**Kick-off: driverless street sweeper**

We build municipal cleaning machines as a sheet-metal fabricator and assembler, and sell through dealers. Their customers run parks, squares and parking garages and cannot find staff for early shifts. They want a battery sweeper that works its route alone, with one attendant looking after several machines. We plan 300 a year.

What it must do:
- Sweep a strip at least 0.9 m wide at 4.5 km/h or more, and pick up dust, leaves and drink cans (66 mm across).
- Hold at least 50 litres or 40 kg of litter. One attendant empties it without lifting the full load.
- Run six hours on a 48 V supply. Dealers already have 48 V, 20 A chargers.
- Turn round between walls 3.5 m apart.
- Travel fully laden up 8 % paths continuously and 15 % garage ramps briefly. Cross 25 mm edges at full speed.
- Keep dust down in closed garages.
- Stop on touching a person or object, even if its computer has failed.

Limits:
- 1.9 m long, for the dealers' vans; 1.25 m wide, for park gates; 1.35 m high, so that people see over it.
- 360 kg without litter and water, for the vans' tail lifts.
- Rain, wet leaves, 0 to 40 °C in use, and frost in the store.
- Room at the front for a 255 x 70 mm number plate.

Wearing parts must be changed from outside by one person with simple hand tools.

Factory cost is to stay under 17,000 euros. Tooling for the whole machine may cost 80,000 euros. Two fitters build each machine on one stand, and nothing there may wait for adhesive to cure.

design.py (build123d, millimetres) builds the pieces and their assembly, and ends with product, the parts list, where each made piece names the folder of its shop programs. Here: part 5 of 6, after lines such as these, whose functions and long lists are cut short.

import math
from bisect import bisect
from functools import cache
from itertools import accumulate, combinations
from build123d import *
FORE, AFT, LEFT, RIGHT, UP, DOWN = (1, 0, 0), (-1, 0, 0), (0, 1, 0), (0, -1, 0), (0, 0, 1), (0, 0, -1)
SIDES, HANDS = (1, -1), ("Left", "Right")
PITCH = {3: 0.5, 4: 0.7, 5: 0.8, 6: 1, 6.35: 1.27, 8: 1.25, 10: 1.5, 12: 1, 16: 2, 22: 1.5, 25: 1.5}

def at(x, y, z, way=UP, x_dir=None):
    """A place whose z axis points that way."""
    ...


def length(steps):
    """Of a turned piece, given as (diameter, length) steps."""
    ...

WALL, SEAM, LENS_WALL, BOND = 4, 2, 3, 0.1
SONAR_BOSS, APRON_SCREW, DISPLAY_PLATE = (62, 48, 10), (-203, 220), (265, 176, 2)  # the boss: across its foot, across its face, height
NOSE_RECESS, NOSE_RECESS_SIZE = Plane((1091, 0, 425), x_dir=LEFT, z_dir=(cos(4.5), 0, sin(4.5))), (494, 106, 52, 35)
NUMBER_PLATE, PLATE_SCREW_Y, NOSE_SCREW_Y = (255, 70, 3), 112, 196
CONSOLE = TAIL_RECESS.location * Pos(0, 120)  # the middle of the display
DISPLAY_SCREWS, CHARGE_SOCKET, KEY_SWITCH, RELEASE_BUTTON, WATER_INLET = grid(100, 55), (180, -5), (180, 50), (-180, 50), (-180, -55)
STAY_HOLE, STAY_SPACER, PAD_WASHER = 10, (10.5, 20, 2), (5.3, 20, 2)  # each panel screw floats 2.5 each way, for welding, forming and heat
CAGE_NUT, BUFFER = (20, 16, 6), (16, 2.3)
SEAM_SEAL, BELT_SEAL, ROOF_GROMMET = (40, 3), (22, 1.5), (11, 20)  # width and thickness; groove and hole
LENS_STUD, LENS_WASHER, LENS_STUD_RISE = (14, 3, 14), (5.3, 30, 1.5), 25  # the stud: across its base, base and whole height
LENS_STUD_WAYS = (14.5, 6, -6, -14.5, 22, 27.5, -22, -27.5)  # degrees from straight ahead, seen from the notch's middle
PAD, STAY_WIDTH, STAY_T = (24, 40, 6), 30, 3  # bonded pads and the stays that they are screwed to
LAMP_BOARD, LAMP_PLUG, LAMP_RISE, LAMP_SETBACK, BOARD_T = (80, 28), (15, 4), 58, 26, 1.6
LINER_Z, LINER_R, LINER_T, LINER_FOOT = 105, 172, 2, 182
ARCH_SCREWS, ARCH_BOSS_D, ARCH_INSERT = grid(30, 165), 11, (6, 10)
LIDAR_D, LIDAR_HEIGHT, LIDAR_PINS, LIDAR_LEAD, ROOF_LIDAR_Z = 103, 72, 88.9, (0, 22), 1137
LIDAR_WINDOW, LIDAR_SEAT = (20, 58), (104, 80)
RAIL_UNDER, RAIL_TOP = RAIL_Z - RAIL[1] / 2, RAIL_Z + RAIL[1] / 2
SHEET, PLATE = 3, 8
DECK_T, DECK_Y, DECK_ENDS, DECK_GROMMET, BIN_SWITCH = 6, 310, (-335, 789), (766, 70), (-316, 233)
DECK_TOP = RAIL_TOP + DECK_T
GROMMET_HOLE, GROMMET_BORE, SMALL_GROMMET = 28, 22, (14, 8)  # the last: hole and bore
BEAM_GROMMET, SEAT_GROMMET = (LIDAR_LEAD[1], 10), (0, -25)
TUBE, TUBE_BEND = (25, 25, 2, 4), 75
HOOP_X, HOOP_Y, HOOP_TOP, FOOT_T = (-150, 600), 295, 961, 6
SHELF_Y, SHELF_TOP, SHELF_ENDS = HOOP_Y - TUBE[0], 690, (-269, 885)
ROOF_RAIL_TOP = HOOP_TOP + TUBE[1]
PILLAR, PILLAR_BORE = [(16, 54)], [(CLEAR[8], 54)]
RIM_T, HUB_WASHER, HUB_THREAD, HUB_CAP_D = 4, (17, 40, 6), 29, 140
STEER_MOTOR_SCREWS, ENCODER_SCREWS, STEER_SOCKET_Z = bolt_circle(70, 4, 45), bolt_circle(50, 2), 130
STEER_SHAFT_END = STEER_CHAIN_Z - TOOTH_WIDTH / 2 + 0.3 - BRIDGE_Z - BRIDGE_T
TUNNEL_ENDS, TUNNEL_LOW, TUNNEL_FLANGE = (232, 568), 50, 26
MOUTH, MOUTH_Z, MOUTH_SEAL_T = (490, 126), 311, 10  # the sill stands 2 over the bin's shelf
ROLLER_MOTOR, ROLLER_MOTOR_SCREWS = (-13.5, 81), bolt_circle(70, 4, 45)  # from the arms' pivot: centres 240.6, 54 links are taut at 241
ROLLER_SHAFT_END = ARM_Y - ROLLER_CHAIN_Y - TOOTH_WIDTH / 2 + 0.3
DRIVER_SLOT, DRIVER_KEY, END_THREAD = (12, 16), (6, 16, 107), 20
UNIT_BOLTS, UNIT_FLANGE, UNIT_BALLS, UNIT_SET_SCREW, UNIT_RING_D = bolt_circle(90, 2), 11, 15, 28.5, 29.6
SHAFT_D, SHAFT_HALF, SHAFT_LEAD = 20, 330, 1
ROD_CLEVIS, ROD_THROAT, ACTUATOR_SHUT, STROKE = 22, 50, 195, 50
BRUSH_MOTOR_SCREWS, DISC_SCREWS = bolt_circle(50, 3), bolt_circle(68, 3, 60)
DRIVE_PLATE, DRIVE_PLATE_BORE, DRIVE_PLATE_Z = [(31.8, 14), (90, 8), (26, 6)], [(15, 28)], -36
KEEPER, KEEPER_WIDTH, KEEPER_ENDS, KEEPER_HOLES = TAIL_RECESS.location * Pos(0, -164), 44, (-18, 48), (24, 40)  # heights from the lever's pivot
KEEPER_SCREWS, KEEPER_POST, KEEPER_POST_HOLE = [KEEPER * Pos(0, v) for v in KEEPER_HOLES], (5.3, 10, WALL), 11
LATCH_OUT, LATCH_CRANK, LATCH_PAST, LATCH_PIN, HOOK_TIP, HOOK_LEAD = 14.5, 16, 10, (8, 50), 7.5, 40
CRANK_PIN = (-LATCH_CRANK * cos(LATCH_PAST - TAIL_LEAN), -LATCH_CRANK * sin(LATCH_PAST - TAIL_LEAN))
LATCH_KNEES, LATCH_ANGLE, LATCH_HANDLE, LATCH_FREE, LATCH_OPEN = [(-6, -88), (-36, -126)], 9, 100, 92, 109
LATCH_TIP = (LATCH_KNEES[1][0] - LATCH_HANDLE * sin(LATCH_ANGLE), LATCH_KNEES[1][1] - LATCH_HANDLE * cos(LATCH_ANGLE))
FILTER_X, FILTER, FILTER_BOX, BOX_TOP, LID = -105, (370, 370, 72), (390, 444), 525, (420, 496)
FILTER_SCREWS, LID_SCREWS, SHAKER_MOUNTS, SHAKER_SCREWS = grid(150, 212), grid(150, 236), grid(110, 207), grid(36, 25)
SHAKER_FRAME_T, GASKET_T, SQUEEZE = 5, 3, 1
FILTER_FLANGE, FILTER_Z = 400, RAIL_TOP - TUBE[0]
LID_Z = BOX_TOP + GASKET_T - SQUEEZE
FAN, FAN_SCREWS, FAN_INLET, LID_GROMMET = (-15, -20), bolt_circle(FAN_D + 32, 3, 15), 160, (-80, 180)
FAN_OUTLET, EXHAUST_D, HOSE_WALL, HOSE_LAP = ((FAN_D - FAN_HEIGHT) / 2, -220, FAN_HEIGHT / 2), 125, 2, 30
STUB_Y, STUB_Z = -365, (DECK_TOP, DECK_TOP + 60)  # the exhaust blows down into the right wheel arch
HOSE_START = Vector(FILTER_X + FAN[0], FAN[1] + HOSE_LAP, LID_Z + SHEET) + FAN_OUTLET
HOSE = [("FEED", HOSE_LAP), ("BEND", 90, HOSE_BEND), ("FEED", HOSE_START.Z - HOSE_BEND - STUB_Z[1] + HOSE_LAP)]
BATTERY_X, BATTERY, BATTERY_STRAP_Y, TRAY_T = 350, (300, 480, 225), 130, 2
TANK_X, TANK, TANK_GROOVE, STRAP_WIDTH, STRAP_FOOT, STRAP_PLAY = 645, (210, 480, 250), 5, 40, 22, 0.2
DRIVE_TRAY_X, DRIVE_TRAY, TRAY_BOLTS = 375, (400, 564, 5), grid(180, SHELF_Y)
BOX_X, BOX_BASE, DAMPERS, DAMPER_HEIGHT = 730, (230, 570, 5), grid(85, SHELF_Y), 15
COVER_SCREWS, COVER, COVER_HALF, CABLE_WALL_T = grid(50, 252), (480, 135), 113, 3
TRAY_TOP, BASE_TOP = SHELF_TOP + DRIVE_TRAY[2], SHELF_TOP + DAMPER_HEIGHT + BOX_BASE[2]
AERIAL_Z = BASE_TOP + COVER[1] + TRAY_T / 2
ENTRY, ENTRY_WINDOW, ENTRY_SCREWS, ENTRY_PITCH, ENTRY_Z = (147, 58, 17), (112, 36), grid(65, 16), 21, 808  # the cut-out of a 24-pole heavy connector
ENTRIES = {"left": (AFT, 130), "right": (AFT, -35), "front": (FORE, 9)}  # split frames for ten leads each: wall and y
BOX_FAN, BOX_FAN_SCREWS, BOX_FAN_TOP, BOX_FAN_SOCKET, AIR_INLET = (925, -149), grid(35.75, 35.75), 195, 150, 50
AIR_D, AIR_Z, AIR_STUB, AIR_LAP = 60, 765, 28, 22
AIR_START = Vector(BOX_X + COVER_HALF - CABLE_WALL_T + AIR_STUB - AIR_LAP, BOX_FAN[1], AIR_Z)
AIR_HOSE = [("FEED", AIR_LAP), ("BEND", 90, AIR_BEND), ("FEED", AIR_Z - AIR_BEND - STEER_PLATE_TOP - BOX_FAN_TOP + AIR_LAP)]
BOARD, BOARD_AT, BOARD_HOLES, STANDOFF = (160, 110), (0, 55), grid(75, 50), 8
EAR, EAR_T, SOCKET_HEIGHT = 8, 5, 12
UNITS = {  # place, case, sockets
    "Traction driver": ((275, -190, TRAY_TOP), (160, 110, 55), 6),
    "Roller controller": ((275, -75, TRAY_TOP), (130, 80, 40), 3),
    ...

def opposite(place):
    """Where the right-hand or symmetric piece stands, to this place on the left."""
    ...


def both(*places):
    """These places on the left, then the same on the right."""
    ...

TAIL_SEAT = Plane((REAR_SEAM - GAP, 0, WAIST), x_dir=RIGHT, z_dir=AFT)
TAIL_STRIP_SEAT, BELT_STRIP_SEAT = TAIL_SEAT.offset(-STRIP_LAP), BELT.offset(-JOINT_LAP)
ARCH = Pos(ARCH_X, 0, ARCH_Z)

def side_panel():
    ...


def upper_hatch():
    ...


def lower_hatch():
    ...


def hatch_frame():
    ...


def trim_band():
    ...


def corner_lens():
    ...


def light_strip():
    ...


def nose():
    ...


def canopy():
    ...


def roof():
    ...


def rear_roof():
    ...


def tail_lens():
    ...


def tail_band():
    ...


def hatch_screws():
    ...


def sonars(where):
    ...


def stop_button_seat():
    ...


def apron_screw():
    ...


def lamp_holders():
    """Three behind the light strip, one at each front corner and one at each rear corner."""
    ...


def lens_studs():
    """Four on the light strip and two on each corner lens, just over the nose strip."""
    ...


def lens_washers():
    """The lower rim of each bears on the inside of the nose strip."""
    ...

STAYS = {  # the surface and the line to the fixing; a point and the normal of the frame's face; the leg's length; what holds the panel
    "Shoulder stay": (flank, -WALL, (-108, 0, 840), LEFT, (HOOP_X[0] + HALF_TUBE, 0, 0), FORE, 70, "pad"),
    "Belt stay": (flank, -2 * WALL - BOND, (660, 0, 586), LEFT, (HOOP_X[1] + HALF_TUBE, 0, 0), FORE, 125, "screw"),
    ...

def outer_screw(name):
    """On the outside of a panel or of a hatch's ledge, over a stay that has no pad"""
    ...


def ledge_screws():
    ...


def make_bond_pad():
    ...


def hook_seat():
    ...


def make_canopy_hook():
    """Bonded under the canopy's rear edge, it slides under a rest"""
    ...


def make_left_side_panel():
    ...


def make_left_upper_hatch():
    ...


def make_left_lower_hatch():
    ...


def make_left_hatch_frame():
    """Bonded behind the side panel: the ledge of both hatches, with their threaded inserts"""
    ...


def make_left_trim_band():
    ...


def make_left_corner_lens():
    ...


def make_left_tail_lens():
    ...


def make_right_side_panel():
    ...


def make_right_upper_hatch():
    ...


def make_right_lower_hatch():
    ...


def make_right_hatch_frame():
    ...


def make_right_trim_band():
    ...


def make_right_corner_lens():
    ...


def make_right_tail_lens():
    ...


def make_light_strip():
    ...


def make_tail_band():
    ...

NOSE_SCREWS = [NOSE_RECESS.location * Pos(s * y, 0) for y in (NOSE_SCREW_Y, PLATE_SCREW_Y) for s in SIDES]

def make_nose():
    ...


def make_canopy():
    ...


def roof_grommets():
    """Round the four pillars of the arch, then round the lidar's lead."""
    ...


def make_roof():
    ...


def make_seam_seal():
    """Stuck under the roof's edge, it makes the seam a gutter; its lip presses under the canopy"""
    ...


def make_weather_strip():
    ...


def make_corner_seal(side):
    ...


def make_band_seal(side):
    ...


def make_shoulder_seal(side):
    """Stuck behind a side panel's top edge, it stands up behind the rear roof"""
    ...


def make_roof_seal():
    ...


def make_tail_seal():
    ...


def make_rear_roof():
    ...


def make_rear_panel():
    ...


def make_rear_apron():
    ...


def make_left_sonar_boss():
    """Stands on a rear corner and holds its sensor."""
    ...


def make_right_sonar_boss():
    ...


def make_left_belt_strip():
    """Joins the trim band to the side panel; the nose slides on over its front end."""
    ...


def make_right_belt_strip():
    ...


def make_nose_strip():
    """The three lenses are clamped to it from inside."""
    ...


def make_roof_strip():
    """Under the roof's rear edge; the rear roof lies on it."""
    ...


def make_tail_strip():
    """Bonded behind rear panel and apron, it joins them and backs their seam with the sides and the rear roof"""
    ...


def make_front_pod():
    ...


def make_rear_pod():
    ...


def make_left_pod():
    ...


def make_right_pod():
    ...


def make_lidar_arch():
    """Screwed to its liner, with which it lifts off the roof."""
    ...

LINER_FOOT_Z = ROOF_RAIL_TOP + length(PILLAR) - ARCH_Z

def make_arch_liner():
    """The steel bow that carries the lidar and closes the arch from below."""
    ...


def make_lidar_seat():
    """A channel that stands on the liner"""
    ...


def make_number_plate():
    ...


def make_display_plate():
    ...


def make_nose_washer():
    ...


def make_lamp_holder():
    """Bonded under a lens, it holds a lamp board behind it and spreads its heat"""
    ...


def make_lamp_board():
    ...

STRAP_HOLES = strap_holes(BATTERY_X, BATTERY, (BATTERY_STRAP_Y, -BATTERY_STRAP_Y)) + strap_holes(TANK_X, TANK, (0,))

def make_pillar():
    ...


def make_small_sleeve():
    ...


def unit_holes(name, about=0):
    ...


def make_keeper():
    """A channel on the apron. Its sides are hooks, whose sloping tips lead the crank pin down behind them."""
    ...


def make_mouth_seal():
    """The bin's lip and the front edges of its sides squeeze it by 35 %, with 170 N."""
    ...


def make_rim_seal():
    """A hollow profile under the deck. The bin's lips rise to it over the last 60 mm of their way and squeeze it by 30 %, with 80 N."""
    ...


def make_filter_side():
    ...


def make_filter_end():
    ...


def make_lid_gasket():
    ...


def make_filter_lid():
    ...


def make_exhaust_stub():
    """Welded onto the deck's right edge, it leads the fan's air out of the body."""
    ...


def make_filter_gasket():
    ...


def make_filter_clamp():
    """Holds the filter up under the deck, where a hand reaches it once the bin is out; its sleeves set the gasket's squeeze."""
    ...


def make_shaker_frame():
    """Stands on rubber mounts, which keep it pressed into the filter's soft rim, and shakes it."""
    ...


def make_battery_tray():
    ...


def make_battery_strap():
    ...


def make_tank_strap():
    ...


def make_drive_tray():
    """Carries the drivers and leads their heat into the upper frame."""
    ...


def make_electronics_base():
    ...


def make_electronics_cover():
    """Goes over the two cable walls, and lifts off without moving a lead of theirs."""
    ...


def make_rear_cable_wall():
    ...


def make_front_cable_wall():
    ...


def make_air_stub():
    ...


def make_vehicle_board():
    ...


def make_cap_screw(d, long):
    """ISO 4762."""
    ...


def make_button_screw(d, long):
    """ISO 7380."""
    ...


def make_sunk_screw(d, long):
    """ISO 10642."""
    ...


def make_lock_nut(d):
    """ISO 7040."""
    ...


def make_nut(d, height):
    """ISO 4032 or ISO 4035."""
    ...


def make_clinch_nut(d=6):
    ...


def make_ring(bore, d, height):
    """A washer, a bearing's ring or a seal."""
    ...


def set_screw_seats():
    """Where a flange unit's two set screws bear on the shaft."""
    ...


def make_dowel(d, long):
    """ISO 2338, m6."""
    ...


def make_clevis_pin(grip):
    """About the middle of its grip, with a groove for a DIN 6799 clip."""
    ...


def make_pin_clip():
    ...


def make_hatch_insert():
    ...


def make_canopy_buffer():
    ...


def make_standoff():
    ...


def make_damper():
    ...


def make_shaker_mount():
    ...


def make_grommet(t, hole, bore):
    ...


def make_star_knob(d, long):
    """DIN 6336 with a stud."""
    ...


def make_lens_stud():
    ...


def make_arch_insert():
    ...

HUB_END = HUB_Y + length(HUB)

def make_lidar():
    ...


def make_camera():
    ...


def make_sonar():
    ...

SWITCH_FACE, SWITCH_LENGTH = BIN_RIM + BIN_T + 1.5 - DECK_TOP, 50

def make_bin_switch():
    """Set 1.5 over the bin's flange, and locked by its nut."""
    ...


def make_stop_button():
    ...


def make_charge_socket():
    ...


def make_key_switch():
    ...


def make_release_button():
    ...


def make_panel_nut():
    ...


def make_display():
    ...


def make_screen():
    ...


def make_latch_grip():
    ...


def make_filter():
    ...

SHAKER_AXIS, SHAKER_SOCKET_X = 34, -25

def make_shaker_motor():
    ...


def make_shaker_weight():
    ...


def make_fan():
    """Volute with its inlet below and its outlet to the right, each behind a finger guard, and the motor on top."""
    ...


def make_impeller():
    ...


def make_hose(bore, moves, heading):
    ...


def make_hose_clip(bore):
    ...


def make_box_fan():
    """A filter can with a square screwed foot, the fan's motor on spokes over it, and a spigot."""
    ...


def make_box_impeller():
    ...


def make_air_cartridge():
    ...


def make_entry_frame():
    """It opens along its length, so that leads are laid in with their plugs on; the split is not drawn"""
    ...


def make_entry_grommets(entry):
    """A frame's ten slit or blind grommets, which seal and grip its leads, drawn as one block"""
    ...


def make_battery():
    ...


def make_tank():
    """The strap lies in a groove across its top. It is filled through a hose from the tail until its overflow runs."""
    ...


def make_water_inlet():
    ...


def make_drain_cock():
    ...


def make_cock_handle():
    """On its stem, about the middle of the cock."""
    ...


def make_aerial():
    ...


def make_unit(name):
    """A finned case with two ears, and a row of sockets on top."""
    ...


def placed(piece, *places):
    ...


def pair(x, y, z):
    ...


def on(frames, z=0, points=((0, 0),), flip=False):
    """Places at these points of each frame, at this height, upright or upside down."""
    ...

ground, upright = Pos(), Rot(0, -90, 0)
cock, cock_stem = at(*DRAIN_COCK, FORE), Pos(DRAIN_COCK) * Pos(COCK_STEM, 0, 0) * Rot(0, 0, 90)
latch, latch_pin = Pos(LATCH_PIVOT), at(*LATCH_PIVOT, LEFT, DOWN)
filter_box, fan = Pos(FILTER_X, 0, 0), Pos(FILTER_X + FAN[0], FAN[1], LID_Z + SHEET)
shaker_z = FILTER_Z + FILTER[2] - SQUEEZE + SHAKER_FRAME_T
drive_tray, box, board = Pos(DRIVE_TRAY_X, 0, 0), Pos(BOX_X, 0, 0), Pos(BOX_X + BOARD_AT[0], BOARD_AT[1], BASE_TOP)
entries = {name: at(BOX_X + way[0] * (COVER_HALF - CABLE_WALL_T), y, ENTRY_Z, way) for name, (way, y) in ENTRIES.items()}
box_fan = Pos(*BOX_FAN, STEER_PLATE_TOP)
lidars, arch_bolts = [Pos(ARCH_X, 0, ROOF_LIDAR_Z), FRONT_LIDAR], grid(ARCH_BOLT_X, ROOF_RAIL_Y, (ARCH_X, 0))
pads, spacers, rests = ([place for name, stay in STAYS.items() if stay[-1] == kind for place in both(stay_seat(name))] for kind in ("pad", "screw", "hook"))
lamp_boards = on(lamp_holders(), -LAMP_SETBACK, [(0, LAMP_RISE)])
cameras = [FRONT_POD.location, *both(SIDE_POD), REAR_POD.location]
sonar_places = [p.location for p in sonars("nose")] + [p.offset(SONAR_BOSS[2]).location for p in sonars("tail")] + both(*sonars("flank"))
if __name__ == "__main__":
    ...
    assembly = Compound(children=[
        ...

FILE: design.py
        latch * Pos(LATCH_TIP[0], 0, LATCH_TIP[1]) * Rot(0, LATCH_ANGLE, 0) * make_latch_grip(),  # Latch grip-1
        latch * at(CRANK_PIN[0], -LATCH_PIN[1] / 2, CRANK_PIN[1], LEFT) * make_dowel(*LATCH_PIN),  # Crank pin-1
        latch_pin * make_clevis_pin(ROD_CLEVIS),  # Latch pin-1
        latch_pin * Pos(0, 0, -ROD_CLEVIS / 2 - 0.82) * make_pin_clip(),  # Latch clip-1
        KEEPER * make_keeper(),  # Keeper-1
        *placed(make_ring(*KEEPER_POST), *on(KEEPER_SCREWS, -WALL)),  # Keeper post
        *placed(make_button_screw(5, 16), *on(KEEPER_SCREWS, SHEET)),  # Keeper screw
        Pos(TUNNEL_ENDS[0], 0, MOUTH_Z) * make_mouth_seal(),  # Mouth seal-1
        Pos(0, 0, RAIL_TOP) * make_rim_seal(),  # Rim seal-1

        *placed(make_filter_side(), *both(Pos(FILTER_X, FILTER_BOX[1] / 2, DECK_TOP))),  # Filter side
        *placed(make_filter_end(), *[Pos(FILTER_X + s * FILTER_BOX[0] / 2, 0, DECK_TOP) * Rot(0, 0, -90 * s) for s in SIDES]),  # Filter end
        Pos(FILTER_X, 0, RAIL_TOP) * make_filter_gasket(),  # Filter gasket-1
        Pos(FILTER_X, 0, FILTER_Z) * make_filter(),  # Filter-1
        Pos(FILTER_X, 0, FILTER_Z) * make_filter_clamp(),  # Filter clamp-1
        *placed(make_small_sleeve(), *on(filter_box, FILTER_Z, FILTER_SCREWS)),  # Clamp sleeve
        *placed(make_star_knob(6, 35), *on(filter_box, FILTER_Z - SHEET, FILTER_SCREWS, flip=True)),  # Star knob
        *placed(make_shaker_mount(), *on(filter_box, DECK_TOP, SHAKER_MOUNTS)),  # Shaker mount
        *placed(make_small_sleeve(), *on(filter_box, DECK_TOP + DAMPER_HEIGHT, SHAKER_MOUNTS)),  # Shaker sleeve
        Pos(FILTER_X, 0, shaker_z - SHAKER_FRAME_T) * make_shaker_frame(),  # Shaker frame-1
        *placed(make_cap_screw(6, 35), *on(filter_box, shaker_z, SHAKER_MOUNTS)),  # Mount screw
        Pos(FILTER_X, 0, shaker_z) * make_shaker_motor(),  # Shaker motor-1
        at(FILTER_X, 0, shaker_z + SHAKER_AXIS, LEFT) * make_shaker_weight(),  # Shaker weight-1
        *placed(make_cap_screw(4, 10), *on(filter_box, shaker_z + EAR_T, SHAKER_SCREWS)),  # Shaker screw
        Pos(FILTER_X, 0, LID_Z) * make_lid_gasket(),  # Lid gasket-1
        Pos(FILTER_X, 0, LID_Z) * make_filter_lid(),  # Filter lid-1
        *placed(make_grommet(SHEET, GROMMET_HOLE, 6), *on(filter_box, LID_Z, [LID_GROMMET])),  # Lid grommet
        *placed(make_clinch_nut(), *on(filter_box, BOX_TOP - SHEET, LID_SCREWS, flip=True)),  # Lid nut
        *placed(make_ring(6.4, 12, LID_Z - BOX_TOP), *on(filter_box, BOX_TOP, LID_SCREWS)),  # Lid spacer
        *placed(make_cap_screw(6, 12), *on(filter_box, LID_Z + SHEET, LID_SCREWS)),  # Lid screw
        *placed(make_clinch_nut(), *on(fan, -SHEET, FAN_SCREWS, flip=True)),  # Fan nut
        fan * make_fan(),  # Fan-1
        fan * make_impeller(),  # Impeller-1
        *placed(make_cap_screw(6, 10), *on(fan, 2, FAN_SCREWS)),  # Fan screw
        Pos(HOSE_START.X, STUB_Y, STUB_Z[0]) * upright * make_exhaust_stub(),  # Exhaust stub-1
        Pos(HOSE_START) * make_hose(EXHAUST_D, HOSE, RIGHT),  # Exhaust hose-1
        *placed(make_hose_clip(EXHAUST_D), at(*HOSE_START - (0, HOSE_LAP / 2, 0), RIGHT), Pos(HOSE_START.X, STUB_Y, STUB_Z[1] - HOSE_LAP / 2)),  # Hose clip

        Pos(BATTERY_X, 0, DECK_TOP) * make_battery_tray(),  # Battery tray-1
        Pos(BATTERY_X, 0, DECK_TOP + TRAY_T) * make_battery(),  # Battery-1
        *placed(make_battery_strap(), *pair(BATTERY_X, BATTERY_STRAP_Y, DECK_TOP)),  # Battery strap
        Pos(TANK_X, 0, DECK_TOP) * make_tank(),  # Tank-1
        Pos(TANK_X, 0, DECK_TOP) * make_tank_strap(),  # Tank strap-1
        cock * make_drain_cock(),  # Drain cock-1
        cock_stem * make_cock_handle(),  # Cock handle-1
        *placed(make_nut(12, 6), *on(cock, -SHEET, flip=True)),  # Cock nut
        *placed(make_cap_screw(6, 8), *on(ground, DECK_TOP + TRAY_T, STRAP_HOLES)),  # Strap screw
        Pos(*DECK_GROMMET, RAIL_TOP) * make_grommet(DECK_T, GROMMET_HOLE, GROMMET_BORE),  # Deck grommet-1
        Pos(*BIN_SWITCH, DECK_TOP) * make_bin_switch(),  # Bin switch-1
        Pos(DRIVE_TRAY_X, 0, SHELF_TOP) * make_drive_tray(),  # Drive tray-1
        *placed(make_cap_screw(6, 40), *on(drive_tray, TRAY_TOP, TRAY_BOLTS)),  # Tray bolt
        *placed(make_lock_nut(6), *on(drive_tray, SHELF_TOP - TUBE[1], TRAY_BOLTS, flip=True)),  # Tray nut
        *placed(make_damper(), *on(box, SHELF_TOP, DAMPERS)),  # Damper
        *placed(make_cap_screw(6, 30), *on(box, SHELF_TOP - TUBE[1], DAMPERS, flip=True)),  # Damper bolt
        Pos(BOX_X, 0, SHELF_TOP + DAMPER_HEIGHT) * make_electronics_base(),  # Electronics base-1
        *placed(make_cap_screw(6, 10), *on(box, BASE_TOP, DAMPERS)),  # Base screw
        Pos(BOX_X, 0, BASE_TOP) * make_electronics_cover(),  # Electronics cover-1
        *placed(make_cap_screw(4, 10), *on(box, BASE_TOP + TRAY_T, COVER_SCREWS)),  # Cover screw
        Pos(BOX_X - COVER_HALF, 0, BASE_TOP) * make_rear_cable_wall(),  # Rear cable wall-1
        Pos(BOX_X + COVER_HALF, 0, BASE_TOP) * make_front_cable_wall(),  # Front cable wall-1
        *placed(make_entry_frame(), *entries.values()),  # Entry frame
        Pos(entries["left"].position) * make_entry_grommets("left"),  # Left grommets-1
        Pos(entries["right"].position) * make_entry_grommets("right"),  # Right grommets-1

        Pos(entries["front"].position) * make_entry_grommets("front"),  # Front grommets-1
        *placed(make_button_screw(5, 12), *on(entries.values(), CABLE_WALL_T, ENTRY_SCREWS)),  # Entry screw
        Pos(AIR_START) * Pos(AIR_LAP - AIR_STUB, 0, 0) * make_air_stub(),  # Air stub-1
        Pos(AIR_START) * make_hose(AIR_D, AIR_HOSE, FORE),  # Air hose-1
        *placed(make_hose_clip(AIR_D), at(*AIR_START + (AIR_LAP / 2, 0, 0), FORE), *on(box_fan, BOX_FAN_TOP - AIR_LAP / 2)),  # Air clip
        box_fan * make_box_fan(),  # Box fan-1
        box_fan * make_box_impeller(),  # Box impeller-1
        box_fan * make_air_cartridge(),  # Air cartridge-1
        *placed(make_cap_screw(4, 12), *on(box_fan, EAR_T, BOX_FAN_SCREWS)),  # Box fan screw
        Pos(BOX_X, 0, AERIAL_Z) * make_aerial(),  # Aerial-1
        *placed(make_standoff(), *on(board, 0, BOARD_HOLES)),  # Standoff
        board * Pos(0, 0, STANDOFF) * make_vehicle_board(),  # Vehicle board-1
        *placed(make_cap_screw(3, 6), *on(board, STANDOFF + BOARD_T, BOARD_HOLES)),  # Board screw
        Pos(UNITS["Traction driver"][0]) * make_unit("Traction driver"),  # Traction driver-1
        Pos(UNITS["Roller controller"][0]) * make_unit("Roller controller"),  # Roller controller-1
        Pos(UNITS["Fan driver"][0]) * make_unit("Fan driver"),  # Fan driver-1
        Pos(UNITS["Steering driver"][0]) * make_unit("Steering driver"),  # Steering driver-1
        Pos(UNITS["Brush driver"][0]) * make_unit("Brush driver"),  # Brush driver-1
        Pos(UNITS["Lift converter"][0]) * make_unit("Lift converter"),  # Lift converter-1
        Pos(UNITS["Logic converter"][0]) * make_unit("Logic converter"),  # Logic converter-1
        Pos(UNITS["Fuse block"][0]) * make_unit("Fuse block"),  # Fuse block-1
        Pos(UNITS["Contactor"][0]) * make_unit("Contactor"),  # Contactor-1
        Pos(UNITS["Second contactor"][0]) * make_unit("Second contactor"),  # Second contactor-1
        Pos(UNITS["Safety relay"][0]) * make_unit("Safety relay"),  # Safety relay-1
        Pos(UNITS["Main breaker"][0]) * make_unit("Main breaker"),  # Main breaker-1
        Pos(UNITS["Computer"][0]) * make_unit("Computer"),  # Computer-1
        Pos(UNITS["Router"][0]) * make_unit("Router"),  # Router-1
        Pos(UNITS["Pump"][0]) * make_unit("Pump"),  # Pump-1
        *placed(make_cap_screw(4, 10), *[Pos(*p, unit[0][2] + EAR_T) for name, unit in UNITS.items() for p in unit_holes(name)]),  # Unit screw

        side_panel().seat.location * make_left_side_panel(),  # Left side panel-1
        opposite(side_panel().seat) * make_right_side_panel(),  # Right side panel-1
        hatch_frame().seat.location * make_left_hatch_frame(),  # Left hatch frame-1
        opposite(hatch_frame().seat) * make_right_hatch_frame(),  # Right hatch frame-1
        upper_hatch().seat.location * make_left_upper_hatch(),  # Left upper hatch-1
        opposite(upper_hatch().seat) * make_right_upper_hatch(),  # Right upper hatch-1
        lower_hatch().seat.location * make_left_lower_hatch(),  # Left lower hatch-1
        opposite(lower_hatch().seat) * make_right_lower_hatch(),  # Right lower hatch-1
        *placed(make_hatch_insert(), *on(both(*hatch_screws()), -WALL)),  # Hatch insert
        *placed(make_sunk_screw(5, 12), *both(*hatch_screws())),  # Hatch screw
        BELT_STRIP_SEAT.location * make_left_belt_strip(),  # Left belt strip-1
        BELT_STRIP_SEAT.location * make_right_belt_strip(),  # Right belt strip-1
        BELT_STRIP_SEAT.location * make_nose_strip(),  # Nose strip-1
        BELT_STRIP_SEAT.location * make_roof_strip(),  # Roof strip-1
        BELT_STRIP_SEAT.location * make_roof_seal(),  # Roof seal-1
        TAIL_STRIP_SEAT.location * make_tail_strip(),  # Tail strip-1
        TAIL_STRIP_SEAT.location * make_tail_seal(),  # Tail seal-1
        *placed(make_bond_pad(), *pads),  # Bond pad
        *placed(make_ring(*PAD_WASHER), *on(pads, -PAD[2] - STAY_T, flip=True)),  # Pad washer
        *placed(make_button_screw(5, 10), *on(pads, -PAD[2] - STAY_T - PAD_WASHER[2], flip=True)),  # Pad screw
        *placed(make_sunk_screw(5, 16), *both(*ledge_screws())),  # Ledge screw
        trim_band().seat.location * make_left_trim_band(),  # Left trim band-1
        opposite(trim_band().seat) * make_right_trim_band(),  # Right trim band-1
        corner_lens().seat.location * make_left_corner_lens(),  # Left corner lens-1
        opposite(corner_lens().seat) * make_right_corner_lens(),  # Right corner lens-1
        light_strip().seat.location * make_light_strip(),  # Light strip-1
        *placed(make_lens_stud(), *lens_studs()),  # Lens stud
        *placed(make_ring(*LENS_WASHER), *on(lens_washers(), flip=True)),  # Lens washer
        *placed(make_lock_nut(5), *on(lens_washers(), -LENS_WASHER[2], flip=True)),  # Lens nut
        nose().seat.location * make_nose(),  # Nose-1
        NOSE_RECESS.location * make_number_plate(),  # Number plate-1
        *placed(make_nose_washer(), *NOSE_SCREWS[:2]),  # Nose washer
        *placed(make_button_screw(5, 16), *on(NOSE_SCREWS, NUMBER_PLATE[2])),  # Nose screw
        *placed(make_clinch_nut(5), *on(NOSE_SCREWS, -WALL - SHEET, flip=True)),  # Nose nut
        *placed(make_ring(*STAY_SPACER), *spacers),  # Stay spacer
        canopy().seat.location * make_canopy(),  # Canopy-1
        *placed(make_sunk_screw(5, 16), *both(outer_screw("Canopy stay"))),  # Canopy screw
        *placed(make_canopy_hook(), *both(hook_seat())),  # Canopy hook
        *placed(make_canopy_buffer(), *rests),  # Canopy buffer
        ground * make_seam_seal(),  # Seam seal-1
        ground * make_weather_strip(),  # Weather strip-1
        ground * make_corner_seal(1),  # Left corner seal-1
        ground * make_corner_seal(-1),  # Right corner seal-1
        ground * make_band_seal(1),  # Left band seal-1
        ground * make_band_seal(-1),  # Right band seal-1
        ground * make_shoulder_seal(1),  # Left shoulder seal-1
        ground * make_shoulder_seal(-1),  # Right shoulder seal-1
        *placed(make_grommet(*ROOF_GROMMET, PILLAR[0][0] - 1), *on(roof_grommets()[:4], -(WALL + ROOF_GROMMET[0]) / 2)),  # Pillar grommet
        *placed(make_grommet(*ROOF_GROMMET, 5), *on(roof_grommets()[4:], -(WALL + ROOF_GROMMET[0]) / 2)),  # Lead grommet
        roof().seat.location * make_roof(),  # Roof-1
        rear_roof().seat.location * make_rear_roof(),  # Rear roof-1
        *placed(make_sunk_screw(5, 16), *both(outer_screw("Rear roof stay"))),  # Roof screw
        TAIL_SEAT.location * make_rear_panel(),  # Rear panel-1
        TAIL_SEAT.location * make_rear_apron(),  # Rear apron-1
        *placed(make_hatch_insert(), *on(both(apron_screw()), -WALL)),  # Apron insert
        *placed(make_sunk_screw(5, 12), *both(apron_screw())),  # Apron screw
        sonars("tail")[0].location * make_left_sonar_boss(),  # Left sonar boss-1
        opposite(sonars("tail")[0]) * make_right_sonar_boss(),  # Right sonar boss-1
        CONSOLE * Pos(*WATER_INLET) * make_water_inlet(),  # Water inlet-1
        tail_lens().seat.location * make_left_tail_lens(),  # Left tail lens-1
        opposite(tail_lens().seat) * make_right_tail_lens(),  # Right tail lens-1
        tail_band().seat.location * make_tail_band(),  # Tail band-1
        CONSOLE * make_display_plate(),  # Display plate-1
        CONSOLE * Pos(0, 0, DISPLAY_PLATE[2]) * make_display(),  # Display-1
        CONSOLE * Pos(0, 0, DISPLAY_PLATE[2]) * make_screen(),  # Screen-1
        *placed(make_cap_screw(4, 12), *on(CONSOLE, -WALL, DISPLAY_SCREWS, flip=True)),  # Display screw
        CONSOLE * Pos(*CHARGE_SOCKET) * make_charge_socket(),  # Charge socket-1
        CONSOLE * Pos(*KEY_SWITCH) * make_key_switch(),  # Key switch-1
        CONSOLE * Pos(*RELEASE_BUTTON) * make_release_button(),  # Release button-1
        stop_button_seat().location * make_stop_button(),  # Stop button-1
        *placed(make_panel_nut(), *on(CONSOLE, -WALL, [CHARGE_SOCKET, KEY_SWITCH, RELEASE_BUTTON, WATER_INLET], flip=True)),  # Panel nut
        *placed(make_panel_nut(), *on(stop_button_seat().location, -WALL - 0.1, flip=True)),  # Stop button nut
        *placed(make_lamp_holder(), *lamp_holders()),  # Lamp holder
        *placed(make_lamp_board(), *lamp_boards[:3]),  # White lamp board
        *placed(make_lamp_board(), *lamp_boards[3:]),  # Amber lamp board
        *placed(make_sonar(), *sonar_places),  # Sonar
        cameras[0] * make_front_pod(),  # Front pod-1
        cameras[1] * make_left_pod(),  # Left pod-1
        cameras[2] * make_right_pod(),  # Right pod-1
        cameras[3] * make_rear_pod(),  # Rear pod-1
        *placed(make_camera(), *cameras),  # Camera
        *placed(make_pillar(), *on(ground, ROOF_RAIL_TOP, arch_bolts)),  # Arch pillar
        ARCH * make_arch_liner(),  # Arch liner-1
        *placed(make_cap_screw(8, 90), *on(ground, HOOP_TOP, arch_bolts, flip=True)),  # Arch bolt
        *placed(make_nut(8, 6.8), *on(ground, ROOF_RAIL_TOP + length(PILLAR) + LINER_T, arch_bolts)),  # Arch nut
        lidars[0] * make_lidar_seat(),  # Lidar seat-1
        lidars[0] * at(0, (LIDAR_SEAT[1] - SHEET) / 2, SEAT_GROMMET[1], LEFT) * make_grommet(SHEET, *SMALL_GROMMET),  # Seat grommet-1
        ARCH * make_lidar_arch(),  # Lidar arch-1
        *placed(make_arch_insert(), *on(ARCH, LINER_FOOT_Z + LINER_T, ARCH_SCREWS, flip=True)),  # Arch insert
        *placed(make_button_screw(5, 10), *on(ARCH, LINER_FOOT_Z, ARCH_SCREWS, flip=True)),  # Arch screw
        *placed(make_lidar(), *lidars),  # Lidar
        *placed(make_ring(LIDAR_D - 8, LIDAR_D, LIDAR_WINDOW[1] - LIDAR_WINDOW[0]), *on(lidars, LIDAR_WINDOW[0])),  # Lidar window
        *placed(make_cap_screw(6.35, 9.5), *on(lidars, -SHEET, flip=True)),  # Lidar screw
    ])

    # ============================================================ Bill of materials: name and number

    WHITE, BLACK, GREY, AMBER = "#f1f2ee paint", "#17181a paint", "#33373d paint", "#e39a1c plastic"
    MADE = {
        ("mild steel S235", BLACK): {
            "Frame rail": 2, "Cross member": 3, "Deck": 1, "Axle post": 2, "Axle foot": 2, "Pivot plate": 2, "Pivot pin": 2, "Steering plate": 1, "Stop post": 2,
            "Bin runner": 2, "Glide hanger": 2, "Exhaust stub": 1, "Guard hanger": 2, "Front beam": 1, "Hoop foot": 4, "Hoop": 2, "Shelf rail": 2, "Roof rail": 2,
            "Fork crown": 1, "Fork leg": 2, "Steering bridge": 1, "Arm hub": 3, "Shroud hub": 2, "Shroud lever": 2, "Shroud rib": 2, "Drive arm": 1, "Idler lever": 1, "Idler arm": 1,
            "Lift lever": 1, "Brush lug": 2, "Pivot tube": 2, "Guard bar": 1, "Guard strut": 2, "Drum back": 1, "Keeper bracket": 1,
            "Shelf sleeve": 8, "Clamp sleeve": 4, "Shaker sleeve": 4, "Roof sleeve": 4, "Strut sleeve": 4},
        ("steel DC01", BLACK): {
            "Lift bracket": 3, "Tunnel rear": 1, "Tunnel front": 1, "Roller shroud": 1, "Tunnel side": 1, "Brush door": 1, "Tunnel cheek": 2, "Nose bracket": 1, "Steering guard": 1, "Chain guard": 1,
            "Brush arm": 2, "Motor cradle": 2, "Spray arm": 2, "Drum wall": 1, "Drum lid": 1, "Drum shelf": 1, "Filter side": 2, "Filter end": 2, "Filter lid": 1,
            "Filter clamp": 1, "Battery tray": 1, "Cock tab": 1, "Arch liner": 1, "Lidar seat": 1, **dict.fromkeys(STAYS, 2)},
        ("steel DC01", "zinc steel"): {"Skirt strip": 2, "Flap strip": 1, "Inlet strip": 3, "Battery strap": 2, "Tank strap": 1},
        ("alloy steel 42CrMo4", BLACK): {"Kingpin": 1},
        ("steel C45", "blackened steel"): {"Wheel hub": 2},
        ("steel C45", "zinc steel"): {"Kingpin housing": 1, "Front axle": 1, "Torque shaft": 1, "Roller driver": 1, "Roller idler": 1},
        ("free-cutting steel 11SMnPb30", "zinc steel"): {"Bridge pillar": 4, "Guard pillar": 2, "Arch pillar": 4, "Inner spacer": 1, "Outer spacer": 2, "Bearing cup": 2, "Drive plate": 2},
        ("stainless steel 304", GREY): {"Bin floor": 1, "Left bin side": 1, "Right bin side": 1, "Bin back": 1, "Bin axle": 4, "Bin brace": 2, "Bin ramp": 2, "Latch cheek": 2,
                                        "Latch doubler": 1, "Tail hoop": 1},
        ("stainless steel 304", "stainless steel"): {"Latch lever": 1, "Keeper": 1, "Canopy hook": 2},
        ("aluminium 5052-H32", "aluminium"): {"Shaker frame": 1, "Drive tray": 1, "Electronics base": 1, "Electronics cover": 1, "Rear cable wall": 1, "Front cable wall": 1,
                                              "Bond pad": len(pads), "Lamp holder": len(lamp_boards)},
        ("aluminium 6061-T6", "aluminium"): {"Air stub": 1},
        ("aluminium 5052-H32", "#dfe4e8 paint"): {"Number plate": 1, "Display plate": 1},
        ("acetal (POM)", "#e4e6e4 plastic"): {"Nose washer": 2, "Chain shoe": 2, "Bin glide": 2, "Frame glide": 2},
        ("ABS", WHITE): {"Nose": 1, "Rear roof": 1, "Rear panel": 1, **{f"{hand} {name}": 1 for name in ("side panel", "upper hatch", "lower hatch", "trim band") for hand in HANDS}},
        ("ABS", "#0b0d12 paint"): {"Canopy": 1, "Front pod": 1},
        ("ABS", GREY): {"Roof": 1, "Rear apron": 1, "Lidar arch": 1},
        ("ABS", "black plastic"): {"Nose strip": 1, "Roof strip": 1, "Tail strip": 1, **{f"{hand} {name}": 1 for name in ("hatch frame", "belt strip") for hand in HANDS}},
        ("PC", AMBER): {f"{hand} {name}": 1 for name in ("corner lens", "tail lens") for hand in HANDS},
        ("PC", "#c9d3d8 plastic"): {"Light strip": 1},
        ("PC", "#24262b plastic"): {"Tail band": 1},
        ("PA12", GREY): {"Left pod": 1, "Right pod": 1, "Left sonar boss": 1, "Right sonar boss": 1},
        ("PA12", WHITE): {"Rear pod": 1},
        ("rubber NR", "#4a2622 rubber"): {"Flap": 1},
        ("rubber NR", "black rubber"): {"Skirt": 2, "Inlet flap": 3},
        ("foam", "black foam"): {"Lid gasket": 1},
        ("FR4", "green"): {"Vehicle board": 1, "White lamp board": 3, "Amber lamp board": 4},
    }
    # Screws that have no lock nut go in with medium thread locker, but for those of the shell, whose ABS it would craze.
    STANDARD = {
        "ISO4762 M3x6": {"Board screw": 4},
        "ISO4762 M4x10": {"Sensor screw": 2, "Shaker screw": 4, "Cover screw": 4, "Unit screw": 2 * len(UNITS)}, "ISO4762 M4x12": {"Display screw": 4, "Box fan screw": 4},
        "ISO4762 M6x8": {"Strap screw": 6, "Door peg": 2}, "ISO4762 M6x10": {"Fan screw": 3, "Base screw": 4},
        "ISO4762 M6x12": {"Foot screw": 8, "Lid screw": 4, "Brush motor screw": 6, "Plate screw": 2},
        "ISO4762 M6x16": {"Disc screw": 6, "Steering motor screw": 4}, "ISO4762 M6x20": {"Roller motor screw": 4}, "ISO4762 M6x30": {"Cup screw": 6, "Damper bolt": 4},
        "ISO4762 M6x35": {"Mount screw": 4}, "ISO4762 M6x40": {"Tray bolt": 4}, "ISO4762 M6x45": {"Cross bolt": 5},
        "ISO4762 M8x16": {"Pinion screw": 1}, "ISO4762 M8x25": {"Bin glide screw": 2}, "ISO4762 M8x30": {"Frame glide screw": 2},
        "ISO4762 M8x20": {"Housing screw": 4}, "ISO4762 M8x80": {"Guard screw": 2}, "ISO4762 M8x90": {"Bridge screw": 4, "Arch bolt": 4},
        "ISO7380 M5x8": {"Steering guard screw": 2}, "ISO7380 M5x10": {"Pad screw": len(pads), "Arch screw": 4}, "ISO7380 M5x12": {"Entry screw": 4 * len(ENTRIES)},
        "ISO7380 M5x16": {"Nose screw": 4, "Keeper screw": 2},
        "ISO7380 M6x10": {"Tunnel screw": 4, "Tilt screw": 12, "Spray screw": 4}, "ISO7380 M6x12": {"Roller screw": 4, "Inlet screw": 6}, "ISO7380 M6x16": {"Skirt screw": 8, "Flap screw": 4},
        "ISO10642 M5x12": {"Hatch screw": 2 * len(hatch_screws()), "Apron screw": 2}, "ISO10642 M5x16": {"Canopy screw": 2, "Roof screw": 2, "Ledge screw": 4},
        "ISO4017 M8x16": {"End bolt": 3, "Pivot bolt": 2}, "ISO4017 M8x20": {"Drum bolt": 2, "Shroud bolt": 4}, "ISO4017 M8x45": {"Strut bolt": 4}, "ISO4017 M8x70": {"Shoe bolt": 2},
        "ISO4017 M10x16": {"Wheel bolt": 8}, "ISO4017 M10x25": {"Fork bolt": 2}, "ISO4017 M10x35": {"Axle bolt": 4, "Flange bolt": 4},
        "ISO7040 M6": {"Cross nut": 5, "Tray nut": 4}, "ISO7040 M8": {"Strut nut": 4, "Drum nut": 2, "Shoe nut": 2, "Bin glide nut": 2, "Frame glide nut": 2},
        "ISO7040 M5": {"Lens nut": len(LENS_STUD_WAYS)}, "ISO7040 M10": {"Axle nut": 4, "Flange nut": 4}, "ISO7040 M16": {"Hub nut": 2},
        "CLINCH M5": {"Nose nut": 4}, "CLINCH M6": {"Tunnel nut": 8, "Flap nut": 4, "Inlet nut": 6, "Skirt nut": 8, "Tilt nut": 12, "Spray nut": 4, "Lid nut": 4, "Fan nut": 3},
        "ISO4032 M8": {"Arch nut": 4},
        "ISO7089 M8": {"Shroud washer": 4, "Head washer": 3, "Clip washer": 3, "Slot washer": 1}, "ISO4026 M6x6": {"Set screw": 4}, "INSERT M5x10": {"Arch insert": 4},
        "ISO2338 10x16": {"Idler dowel": 2}, "ISO2338 8x50": {"Crank pin": 1},
        "ISO4035 M8": {"Nozzle nut": 2}, "DIN6799 6": {"Upper clip": 3, "Lower clip": 3, "Latch clip": 1},
        "BEARING 6204-2RS": {"Inner ring": 2, "Outer ring": 2}, "MAGNET 6x3": {"Sensor magnet": 1},
    }
    ZINC, STEEL, ALLOY, PLASTIC, RUBBER = ("steel", "zinc steel"), ("steel", "steel"), ("aluminium", "aluminium"), ("PA6", "black plastic"), ("rubber", "black rubber")
    MOTOR, EPDM = ("aluminium", BLACK), ("rubber EPDM", "black rubber")
    BOUGHT = {  # what is ordered: its parts, each with number, grams (by its volume, if None), material and finish
        "transaxle with differential, brushless motor 48 V 800 W 3000 rpm, gearbox 32:1, brake 24 V with hand release, differential lock that closes and opens with the brake, encoder, IP66": {
            "Transaxle": (1, 22000, ALLOY), "Half shaft": (2, 1800, STEEL), "Brake lever": (1, None, ZINC)},
        "wheel 305 x 85, solid tyre on a steel rim, PCD 100": {"Rear rim": (2, 2400, ("steel", BLACK)), "Rear tyre": (2, 4200, RUBBER)},
        "wheel 260 x 85, solid tyre on a rim for two 6204": {"Front rim": (1, 1500, MOTOR), "Front tyre": (1, 3000, RUBBER)},
        "servo motor 48 V 200 W 3000 rpm with encoder and planetary gearbox 50:1 of size 80, radial load 2500 N, IP65": {"Steering motor": (1, 3700, MOTOR), "Steering motor shaft": (1, 240, STEEL)},
        "brushless motor 48 V 500 W 3000 rpm with Hall sensors and planetary gearbox 8:1, IP66": {"Roller motor": (1, 5000, MOTOR), "Roller motor shaft": (1, 290, STEEL)},
        "worm gear motor 48 V 90 W, 30:1, 100 rpm, IP65": {"Brush motor": (2, 1900, MOTOR), "Brush motor shaft": (2, 140, STEEL)},
        "linear actuator 24 V 40 W, 750 N, stroke 50, self-locking lead screw, adjustable end switches, IP66": {"Actuator": (3, 1000, ALLOY), "Actuator rod": (3, 200, STEEL)},
        "centrifugal fan with brushless motor 48 V 300 W 3000 rpm, 900 m3/h, spigot 125, IP65": {"Fan": (1, 7000, MOTOR), "Impeller": (1, 800, ALLOY)},
        "vibration motor 24 V 30 W 3000 rpm, IP65": {"Shaker motor": (1, 1000, MOTOR), "Shaker weight": (1, 90, STEEL)},
        "filter fan with brushless motor 12 V 8 W 6000 rpm, 40 m3/h through its dust cartridge, spigot 60, IP55": {
            "Box fan": (1, 300, PLASTIC), "Box impeller": (1, 30, PLASTIC), "Air cartridge": (1, 50, ("felt", "#e6e2d4 plastic"))},
        "roller brush 280 x 524, polypropylene bristles": {"Roller core": (1, 1000, ("PP", "black plastic")), "Roller bristles": (1, 3000, ("PP", "black plastic"))},
        "side brush 440, nylon bristles": {"Brush disc": (2, 400, ("PP", "#c8ccd0 plastic")), "Brush bristles": (2, 900, PLASTIC)},
        "tapered roller bearing 30206": {"Taper cup": (2, 70, STEEL), "Taper cone": (2, 160, STEEL)},
        "double-row angular contact ball bearing 3204-2RS, 20 x 47 x 20.6": {"Roller inner ring": (2, 60, STEEL), "Roller outer ring": (2, 100, STEEL)},
        "self-aligning flange bearing unit UCFL 204, sealed": {"Flange unit": (2, 400, ("cast iron", GREY)), "Unit ring": (2, 90, STEEL)},
        "shaft seal 40 x 62 x 7, NBR": {"Kingpin seal": (1, 20, ("rubber NBR", "black rubber"))},
        "lock nut KMK 5 with locking insert, M25 x 1.5": {"Kingpin nut": (1, None, ZINC)},
        "parallel key DIN 6885 A 8 x 7 x 36": {"Kingpin key": (1, None, STEEL)},
        "parallel key DIN 6885 A 6 x 6 x 16": {"Driver key": (1, None, STEEL)},
        "sprocket 08B-1, 36 hardened teeth, bore 30": {"Steering sprocket": (1, None, STEEL)},
        "sprocket 08B-1, 12 hardened teeth, bore 20": {"Steering pinion": (1, None, STEEL)},
        "sprocket 08B-1, 19 hardened teeth, bore 20": {"Roller sprocket": (1, None, STEEL)},
        "sprocket 08B-1, 13 hardened teeth, bore 20": {"Roller pinion": (1, None, STEEL)},
        "roller chain 08B-1, 50 links": {"Steering chain": (1, 440, ("steel", "blackened steel"))},
        "roller chain 08B-1, 54 links": {"Roller chain": (1, 480, ("steel", "blackened steel"))},
        "flanged plain bush 20 x 23 x 8": {name: (2, None, ("acetal (POM)", "dark grey plastic")) for name in ("Outer bush", "Inner bush")},
        "clevis pin 8 x 55, grooved": {"Upper pin": (3, None, ZINC)},
        "clevis pin 8 x 22, grooved": {"Lower pin": (3, None, ZINC), "Latch pin": (1, None, ZINC)},
        "large washer 6.4 x 18 x 1.6": {"Plate washer": (2, None, ZINC), "Roller washer": (4, None, ZINC)},
        "spacer washer 6.4 x 12 x 2": {"Lid spacer": (4, None, ZINC)},
        "spacer washer 5.3 x 10 x 4": {"Keeper post": (2, None, ("stainless steel 304", "stainless steel"))},
        "peelable shim washer 6.4 x 16 x 0.5": {"Tilt shim": (12, None, ("stainless steel 304", "stainless steel"))},
        "thick washer DIN 7349, 17 x 40 x 6": {"Hub washer": (2, None, ZINC)},
        "push-on hub cap 140 for a nut of 24 across flats": {"Hub cap": (2, None, ("PP", "black plastic"))},
        "large washer 5.3 x 30 x 1.5": {"Lens washer": (len(LENS_STUD_WAYS), None, ZINC)},
        "bonding stud M5 x 11 on a base of 14": {"Lens stud": (len(LENS_STUD_WAYS), None, ZINC)},
        "large washer 5.3 x 20 x 2": {"Pad washer": (len(pads), None, ZINC)},
        "weld-on cage nut M5, floating 2.5 each way": {"Stay nut": (len(spacers), None, STEEL)},
        "large washer 8.4 x 24 x 2": {"End washer": (3, None, ZINC), "Pinion washer": (1, None, ZINC), "Shoe washer": (2, None, ZINC)},
        "large washer 8.4 x 30 x 1.5": {"Pivot washer": (2, None, ZINC)},
        "socket cap screw 1/4-20 x 3/8": {"Lidar screw": (2, None, STEEL)},
        "flanged knurled press-in insert M5 for plastics": {"Hatch insert": (2 * len(hatch_screws()), None, ("brass", "brass")), "Apron insert": (2, None, ("brass", "brass"))},
        "hexagon standoff M3 x 8, male and female": {"Standoff": (4, None, ("brass", "brass"))},
        "star knob screw M6 x 35 with locking patch": {"Star knob": (4, 20, PLASTIC)},
        "star knob screw M6 x 15 with locking patch": {"Door knob": (2, 16, PLASTIC)},
        "star knob screw M8 x 20 with locking patch": {"Idler knob": (1, 30, PLASTIC)},
        "panel nut M22 x 1.5": {"Panel nut": (4, None, PLASTIC), "Stop button nut": (1, None, PLASTIC)},
        "vibration mount 20 x 15, M6 female at both ends": {"Damper": (4, 15, RUBBER)},
        "vibration mount 20 x 15, M6 male and female": {"Shaker mount": (4, 16, RUBBER)},
        "rubber sleeving 4 x 6.5": {"Cable sleeve": (1, None, RUBBER)},
        "grommet 28, bore 6": {"Lid grommet": (1, None, RUBBER)},
        "grommet 28, bore 22": {"Deck grommet": (1, None, RUBBER)},
        "split cable entry frame 147 x 58 for ten grommets, IP54": {
            "Entry frame": (len(ENTRIES), None, PLASTIC), **{f"{name.title()} grommets": (1, None, ("TPE", "dark grey rubber")) for name in ENTRIES}},
        "sealing grommet 20, bore 15": {"Pillar grommet": (4, None, EPDM)},
        "split sealing grommet 20, bore 5": {"Lead grommet": (1, None, EPDM)},
        "split grommet 14, bore 8, for 3 mm": {"Seat grommet": (1, None, RUBBER)},
        "split grommet 14, bore 8, for 8 mm": {"Beam grommet": (1, None, RUBBER)},
        "self-adhesive nylon washer 10.5 x 20 x 2": {"Stay spacer": (len(spacers), None, PLASTIC)},
        "push-in rubber buffer 16, for a hole of 10": {"Canopy buffer": (2, None, EPDM)},
        "self-adhesive rubber lip profile 40 x 3": {"Seam seal": (1, None, EPDM)},
        "self-adhesive rubber strip 22 x 1.5": {"Weather strip": (1, None, EPDM), **{f"{hand} {name} seal": (1, None, EPDM) for name in ("corner", "band", "shoulder") for hand in HANDS}},
        "self-adhesive hollow rubber P-profile 18 x 7.5": {"Roof seal": (1, None, EPDM), "Tail seal": (1, None, EPDM)},
        "self-adhesive hollow sponge rubber profile 10 x 5 with slip coat, 0.05 N/mm": {"Rim seal": (1, 25, EPDM)},
        "self-adhesive foam seal 518 x 158 x 10, die-cut": {"Mouth seal": (1, None, ("foam", "black foam"))},
        "self-adhesive foam seal 400 x 400 x 3, die-cut": {"Filter gasket": (1, None, ("foam", "black foam"))},
        "nylon wheel 95 x 30, plain bore 12": {"Bin roller": (4, None, PLASTIC)},
        "weld-in pocket handle 110 x 36": {"Bin handle": (4, None, ("stainless steel 304", GREY))},
        "grip for a bar of 16 x 8": {"Latch grip": (1, None, ("TPE", "#c0281e plastic"))},
        "pleated polyester panel filter 370 x 370 x 72 with flange": {"Filter": (1, 3000, ("felt", "#e6e2d4 plastic"))},
        "water tank 20 litres with inlet elbow, overflow, outlet and resistive level sender": {"Tank": (1, 2200, ("HDPE", "#e8ebe6 plastic"))},
        "panel hose coupling 22 mm with cap, non-return valve and flow limiter": {"Water inlet": (1, 30, PLASTIC)},
        "wire-reinforced air hose, bore 125": {"Exhaust hose": (1, 300, ("TPU", "dark grey plastic"))},
        "worm-drive hose clip 120 to 140": {"Hose clip": (2, 45, ZINC)},
        "wire-reinforced air hose, bore 60": {"Air hose": (1, 110, ("TPU", "dark grey plastic"))},
        "worm-drive hose clip 50 to 70": {"Air clip": (2, 28, ZINC)},
        "bulkhead drain cock M12 x 1 with hose tail": {"Drain cock": (1, 50, ("brass", "nickel")), "Cock handle": (1, 8, ("PA6", "#e2621b plastic"))},
        "thin nut M12 x 1": {"Cock nut": (1, None, ("brass", "nickel"))},
        "diaphragm water pump 24 V 20 W, safe to run dry, IP65": {"Pump": (1, 600, PLASTIC)},
        "flat-fan spray nozzle M8, 80 degrees, with anti-drip valve and push-in fitting": {"Nozzle": (2, None, ("brass", "brass"))},
        "LiFePO4 battery 48 V 105 Ah, 16 cells, IP65 with BMS protection, key input, thermistors and fuse": {"Battery": (1, 44000, ("steel", "#2c4a78 paint"))},
        "circuit breaker and main switch 48 V 80 A with a branch fused at 15 A, IP67": {"Main breaker": (1, 250, PLASTIC)},
        "contactor 48 V 100 A with precharge resistor and mirror contact, coil 24 V, IP67": {"Contactor": (1, 450, PLASTIC), "Second contactor": (1, 450, PLASTIC)},
        "two-channel safety relay 24 V for stop button and 8k2 safety edge, with muting and override inputs, four contacts 10 A, IP65": {
            "Safety relay": (1, 400, ("PA6", "#e0b81c plastic"))},
        "fuse block 48 V 100 A with negative bus and lid, IP67": {"Fuse block": (1, 400, PLASTIC)},
        "brushless motor driver 48 V 60 A with brake output and safe direction signal, CAN, IP65": {"Traction driver": (1, 1400, ALLOY)},
        "brushless motor driver 48 V 30 A, CAN, IP65": {"Roller controller": (1, 550, ALLOY)},
        "brushless motor driver 48 V 15 A, CAN, IP65": {"Fan driver": (1, 550, ALLOY)},
        "servo driver 48 V 15 A, CAN, IP65": {"Steering driver": (1, 550, ALLOY)},
        "two-channel DC motor driver 48 V 2 x 8 A, CAN, IP65": {"Brush driver": (1, 400, ALLOY)},
        "DC-DC converter 48 V to 24 V 15 A, outputs fused at 10 A and 3 A, IP67": {"Lift converter": (1, 600, ALLOY)},
        "DC-DC converter 48 V to 12 V 15 A, outputs fused at 10 A, 3 A and 2 A, IP67": {"Logic converter": (1, 400, ALLOY)},
        "fanless vehicle computer 12 V 60 W with inertial unit": {"Computer": (1, 2800, MOTOR)},
        "4G router with satellite receiver 12 V 6 W": {"Router": (1, 350, MOTOR)},
        "adhesive puck aerial, satellite and 4G": {"Aerial": (1, 120, PLASTIC)},
        "16-line lidar 12 V 8 W, IP67, with a fixed lead and an M8 plug": {"Lidar": (2, 780, ALLOY), "Lidar window": (2, 50, ("PC", "#141c38 plastic"))},
        "wide-angle camera 12 V 2 W": {"Camera": (len(cameras), 30, PLASTIC)},
        "ultrasonic sensor 24 V 0.6 W, CAN": {"Sonar": (len(sonar_places), 20, PLASTIC)},
        "absolute magnetic angle encoder 5 V, IP67": {"Angle sensor": (1, 60, PLASTIC)},
        "inductive proximity sensor M12 x 50, range 4, 24 V": {"Bin switch": (1, 30, ("brass", "nickel"))},
        "self-adhesive safety edge 24 x 19 with end resistor": {"Safety edge": (1, 350, EPDM)},
        "emergency stop switch 22 mm, two break contacts 24 V 10 A": {"Stop button": (1, 70, ("PA6", "#c0281e plastic"))},
        "charging socket 22 mm with cap, 48 V 20 A": {"Charge socket": (1, 50, PLASTIC)},
        "key switch 22 mm, IP65, 48 V 1 A": {"Key switch": (1, 60, ("brass", "nickel"))},
        "push button 22 mm, two make contacts 24 V, IP67": {"Release button": (1, 40, ("PA6", "#2a5caa plastic"))},
        "touch display 7 inch 12 V 6 W": {"Display": (1, 650, ("ABS", "#d5d8da plastic")), "Screen": (1, 50, ("glass", "#10161e plastic"))},
    }

    def thread(d, z0, z1, points=((0, 0),), male=False, frame=ground):
        return [{"male": male, "d": d, "pitch": PITCH[d], "from": list(a.position), "to": list(b.position)} for a, b in zip(on(frame, z0, points), on(frame, z1, points))]

    THREADS = {
        "Half shaft": thread(16, HUB_END, HUB_END + HUB_THREAD, male=True), "Kingpin nut": thread(25, 0, 9),
        "Steering motor": thread(6, 0, 14, STEER_MOTOR_SCREWS), "Steering motor shaft": thread(8, STEER_SHAFT_END, STEER_SHAFT_END + END_THREAD),
        "Roller motor": thread(6, 0, 14, ROLLER_MOTOR_SCREWS), "Roller motor shaft": thread(8, ROLLER_SHAFT_END, ROLLER_SHAFT_END + END_THREAD),
        "Brush motor": thread(6, 0, 11, BRUSH_MOTOR_SCREWS), "Brush motor shaft": thread(6, DRIVE_PLATE_Z + 0.3, DRIVE_PLATE_Z + 16.3),
        "Lidar": thread(6.35, 0, 9), "Lidar screw": thread(6.35, 0, -9.5, male=True), "Hatch insert": thread(5, -0.3, -5.8), "Display": thread(4, 0, 8, DISPLAY_SCREWS),
        "Standoff": thread(3, 0, -5, male=True) + thread(3, STANDOFF, 2), "Star knob": thread(6, 0, -35, male=True), "Nozzle": thread(8, 0, -8, male=True),
        "Damper": thread(6, 0, 6) + thread(6, DAMPER_HEIGHT, DAMPER_HEIGHT - 6), "Bin switch": thread(12, 0, SWITCH_FACE, male=True),
        "Shaker mount": thread(6, 0, -DECK_T, male=True) + thread(6, DAMPER_HEIGHT, DAMPER_HEIGHT - 6), "Key switch": thread(22, 0, -16, male=True),
        "Stay nut": thread(5, 0, CAGE_NUT[2]), "Apron insert": thread(5, -0.3, -5.8), "Water inlet": thread(22, 0, -16, male=True), "Stop button nut": thread(22, 0, 5),
        "Panel nut": thread(22, 0, 5), "Stop button": thread(22, 0, -20, male=True), "Charge socket": thread(22, 0, -16, male=True),
        "Release button": thread(22, 0, -16, male=True), "Door knob": thread(6, 0, -15, male=True), "Idler knob": thread(8, 0, -20, male=True),
        "Lens stud": thread(5, -LENS_STUD[1], -LENS_STUD[2], male=True), "Entry frame": thread(5, 0, -ENTRY[2], ENTRY_SCREWS),
        "Drain cock": thread(12, 0, -12, male=True), "Cock nut": thread(12, 0, 6),
        "Unit ring": [tapped for seat in set_screw_seats() for tapped in thread(6, 0, (UNIT_RING_D - SHAFT_D) / 2, frame=seat)],
    }

    SHARED = {"Arch pillar": "pillar", **dict.fromkeys(("Bridge pillar", "Guard pillar"), "long pillar"), **dict.fromkeys(("Roof sleeve", "Strut sleeve"), "large sleeve"),
              **dict.fromkeys(("Shelf sleeve", "Clamp sleeve", "Shaker sleeve"), "small sleeve"), **dict.fromkeys(("Bin glide", "Frame glide"), "glide")}
    pieces, count = {}, {}
    for (material, finish), names in MADE.items():
        count |= names
        pieces |= {name: {"folder": SHARED.get(name, name).lower().replace(" ", "_"), "material": material, "finish": finish} for name in names}
    for size, names in STANDARD.items():
        count |= names
        pieces |= {name: {"bought": size} for name in names}
    for name in ("Hatch screw", "Canopy screw", "Roof screw", "Apron screw", "Hub nut", "Wheel bolt"):
        pieces[name]["finish"] = "blackened steel"
    for unit, parts in BOUGHT.items():
        for name, (count[name], grams, (material, finish)) in parts.items():
            pieces[name] = {"bought": unit, "material": material, "finish": finish, **({"grams": grams} if grams else {})}
    for name, threads in THREADS.items():
        pieces[name]["threads"] = threads

    def copies(names, share=None, of=2):
        """Of a list of names: all copies, the numbered one, or an equal share of each (0: the left side's, 1: the right side's)."""
        found = []
        for name in names.split(", "):
            row = [f"{name}-{k + 1}" for k in range(count[name])] if name in count else [name]
            found += row if share is None or name not in count else row[share * len(row) // of:(share + 1) * len(row) // of]
        return found

    # ============================================================ Bodies and joins

    LIFTS = ("roller", "left brush", "right brush")

    bodies = {
        "chassis": ["Deck-1"],
        "fork": copies("Kingpin, Fork crown, Fork leg, Kingpin key, Steering sprocket, Kingpin nut, Sensor magnet, Taper cone, Front axle, Inner spacer, Outer spacer, "
                       "Fork bolt, Inner ring-1, Inner ring-2"),
        "front wheel": copies("Front rim, Front tyre, Outer ring-1, Outer ring-2"),
        "steering pinion": copies("Steering motor shaft, Steering pinion, Pinion washer, Pinion screw"),
        "roller arm": copies("Torque shaft, Unit ring, Set screw, Arm hub, Cross bolt, Cross nut, Drive arm, Idler lever, Idler dowel, Idler arm, Idler knob, Lift lever, "
                             "Bearing cup, Cup screw, Roller outer ring, Roller motor, Roller motor screw, Roller chain, Chain shoe-2, Shoe washer-2, Slot washer, Shoe bolt-2, Shoe nut-2, "
                             "Shroud hub, Shroud lever, Shroud rib, Shroud washer, Shroud bolt, Roller shroud, Guard pillar, Chain guard, Guard screw"),
        "roller": copies("Roller driver, Driver key, Roller idler, Roller core, Roller bristles, Roller sprocket, Roller inner ring, End washer-1, End washer-3, End bolt-1, End bolt-3"),
        "roller pinion": copies("Roller motor shaft, Roller pinion, End washer-2, End bolt-2"),
        "fan": ["Impeller-1"],
        "shaker": ["Shaker weight-1"],
        "box fan": ["Box impeller-1"],
        "brake release": ["Brake lever-1"],
        "drain cock": ["Cock handle-1"],
        "bin": copies("Bin floor, Left bin side, Right bin side, Bin back, Bin axle, Bin brace, Bin ramp, Bin handle, Bin glide, Bin glide screw, Bin glide nut, "
                      "Latch doubler, Roller washer, Roller screw, Tail hoop, Latch cheek, Latch pin, Latch clip"),
        "latch": copies("Latch lever, Latch grip, Crank pin"),
    }
    for k, hand in enumerate(("left", "right")):
        bodies[f"{hand} wheel"] = copies("Half shaft, Wheel hub, Hub washer, Hub nut, Rear rim, Rear tyre, Wheel bolt, Hub cap", k)
        bodies[f"{hand} brush arm"] = copies("Brush arm, Brush lug, Pivot tube, Outer bush, Inner bush, Motor cradle, Spray arm, Spray screw, Spray nut, Nozzle, Nozzle nut, "
                                             "Tilt screw, Tilt shim, Tilt nut, Brush motor, Brush motor screw", k)
        bodies[f"{hand} brush"] = copies("Brush motor shaft, Drive plate, Plate washer, Plate screw, Brush disc, Brush bristles, Disc screw", k)
        bodies[f"{hand} bin roller"], bodies[f"{hand} front bin roller"] = ([copy] for copy in copies("Bin roller", k))
    for k, lift in enumerate(LIFTS):
        bodies[f"{lift} actuator"], bodies[f"{lift} rod"] = copies("Actuator", k, 3), copies("Actuator rod, Lower pin, Lower clip", k, 3)

    def joined(how, *pairs):
        """Each copy of the longer list to its own of the shorter one."""
        lists = [sorted(map(copies, names), key=len, reverse=True) for names in pairs]
        return [[copy, fewer[k * len(fewer) // len(more)], how] for more, fewer in lists for k, copy in enumerate(more)]

    def handed(name):
        return f"Left {name}, Right {name}"
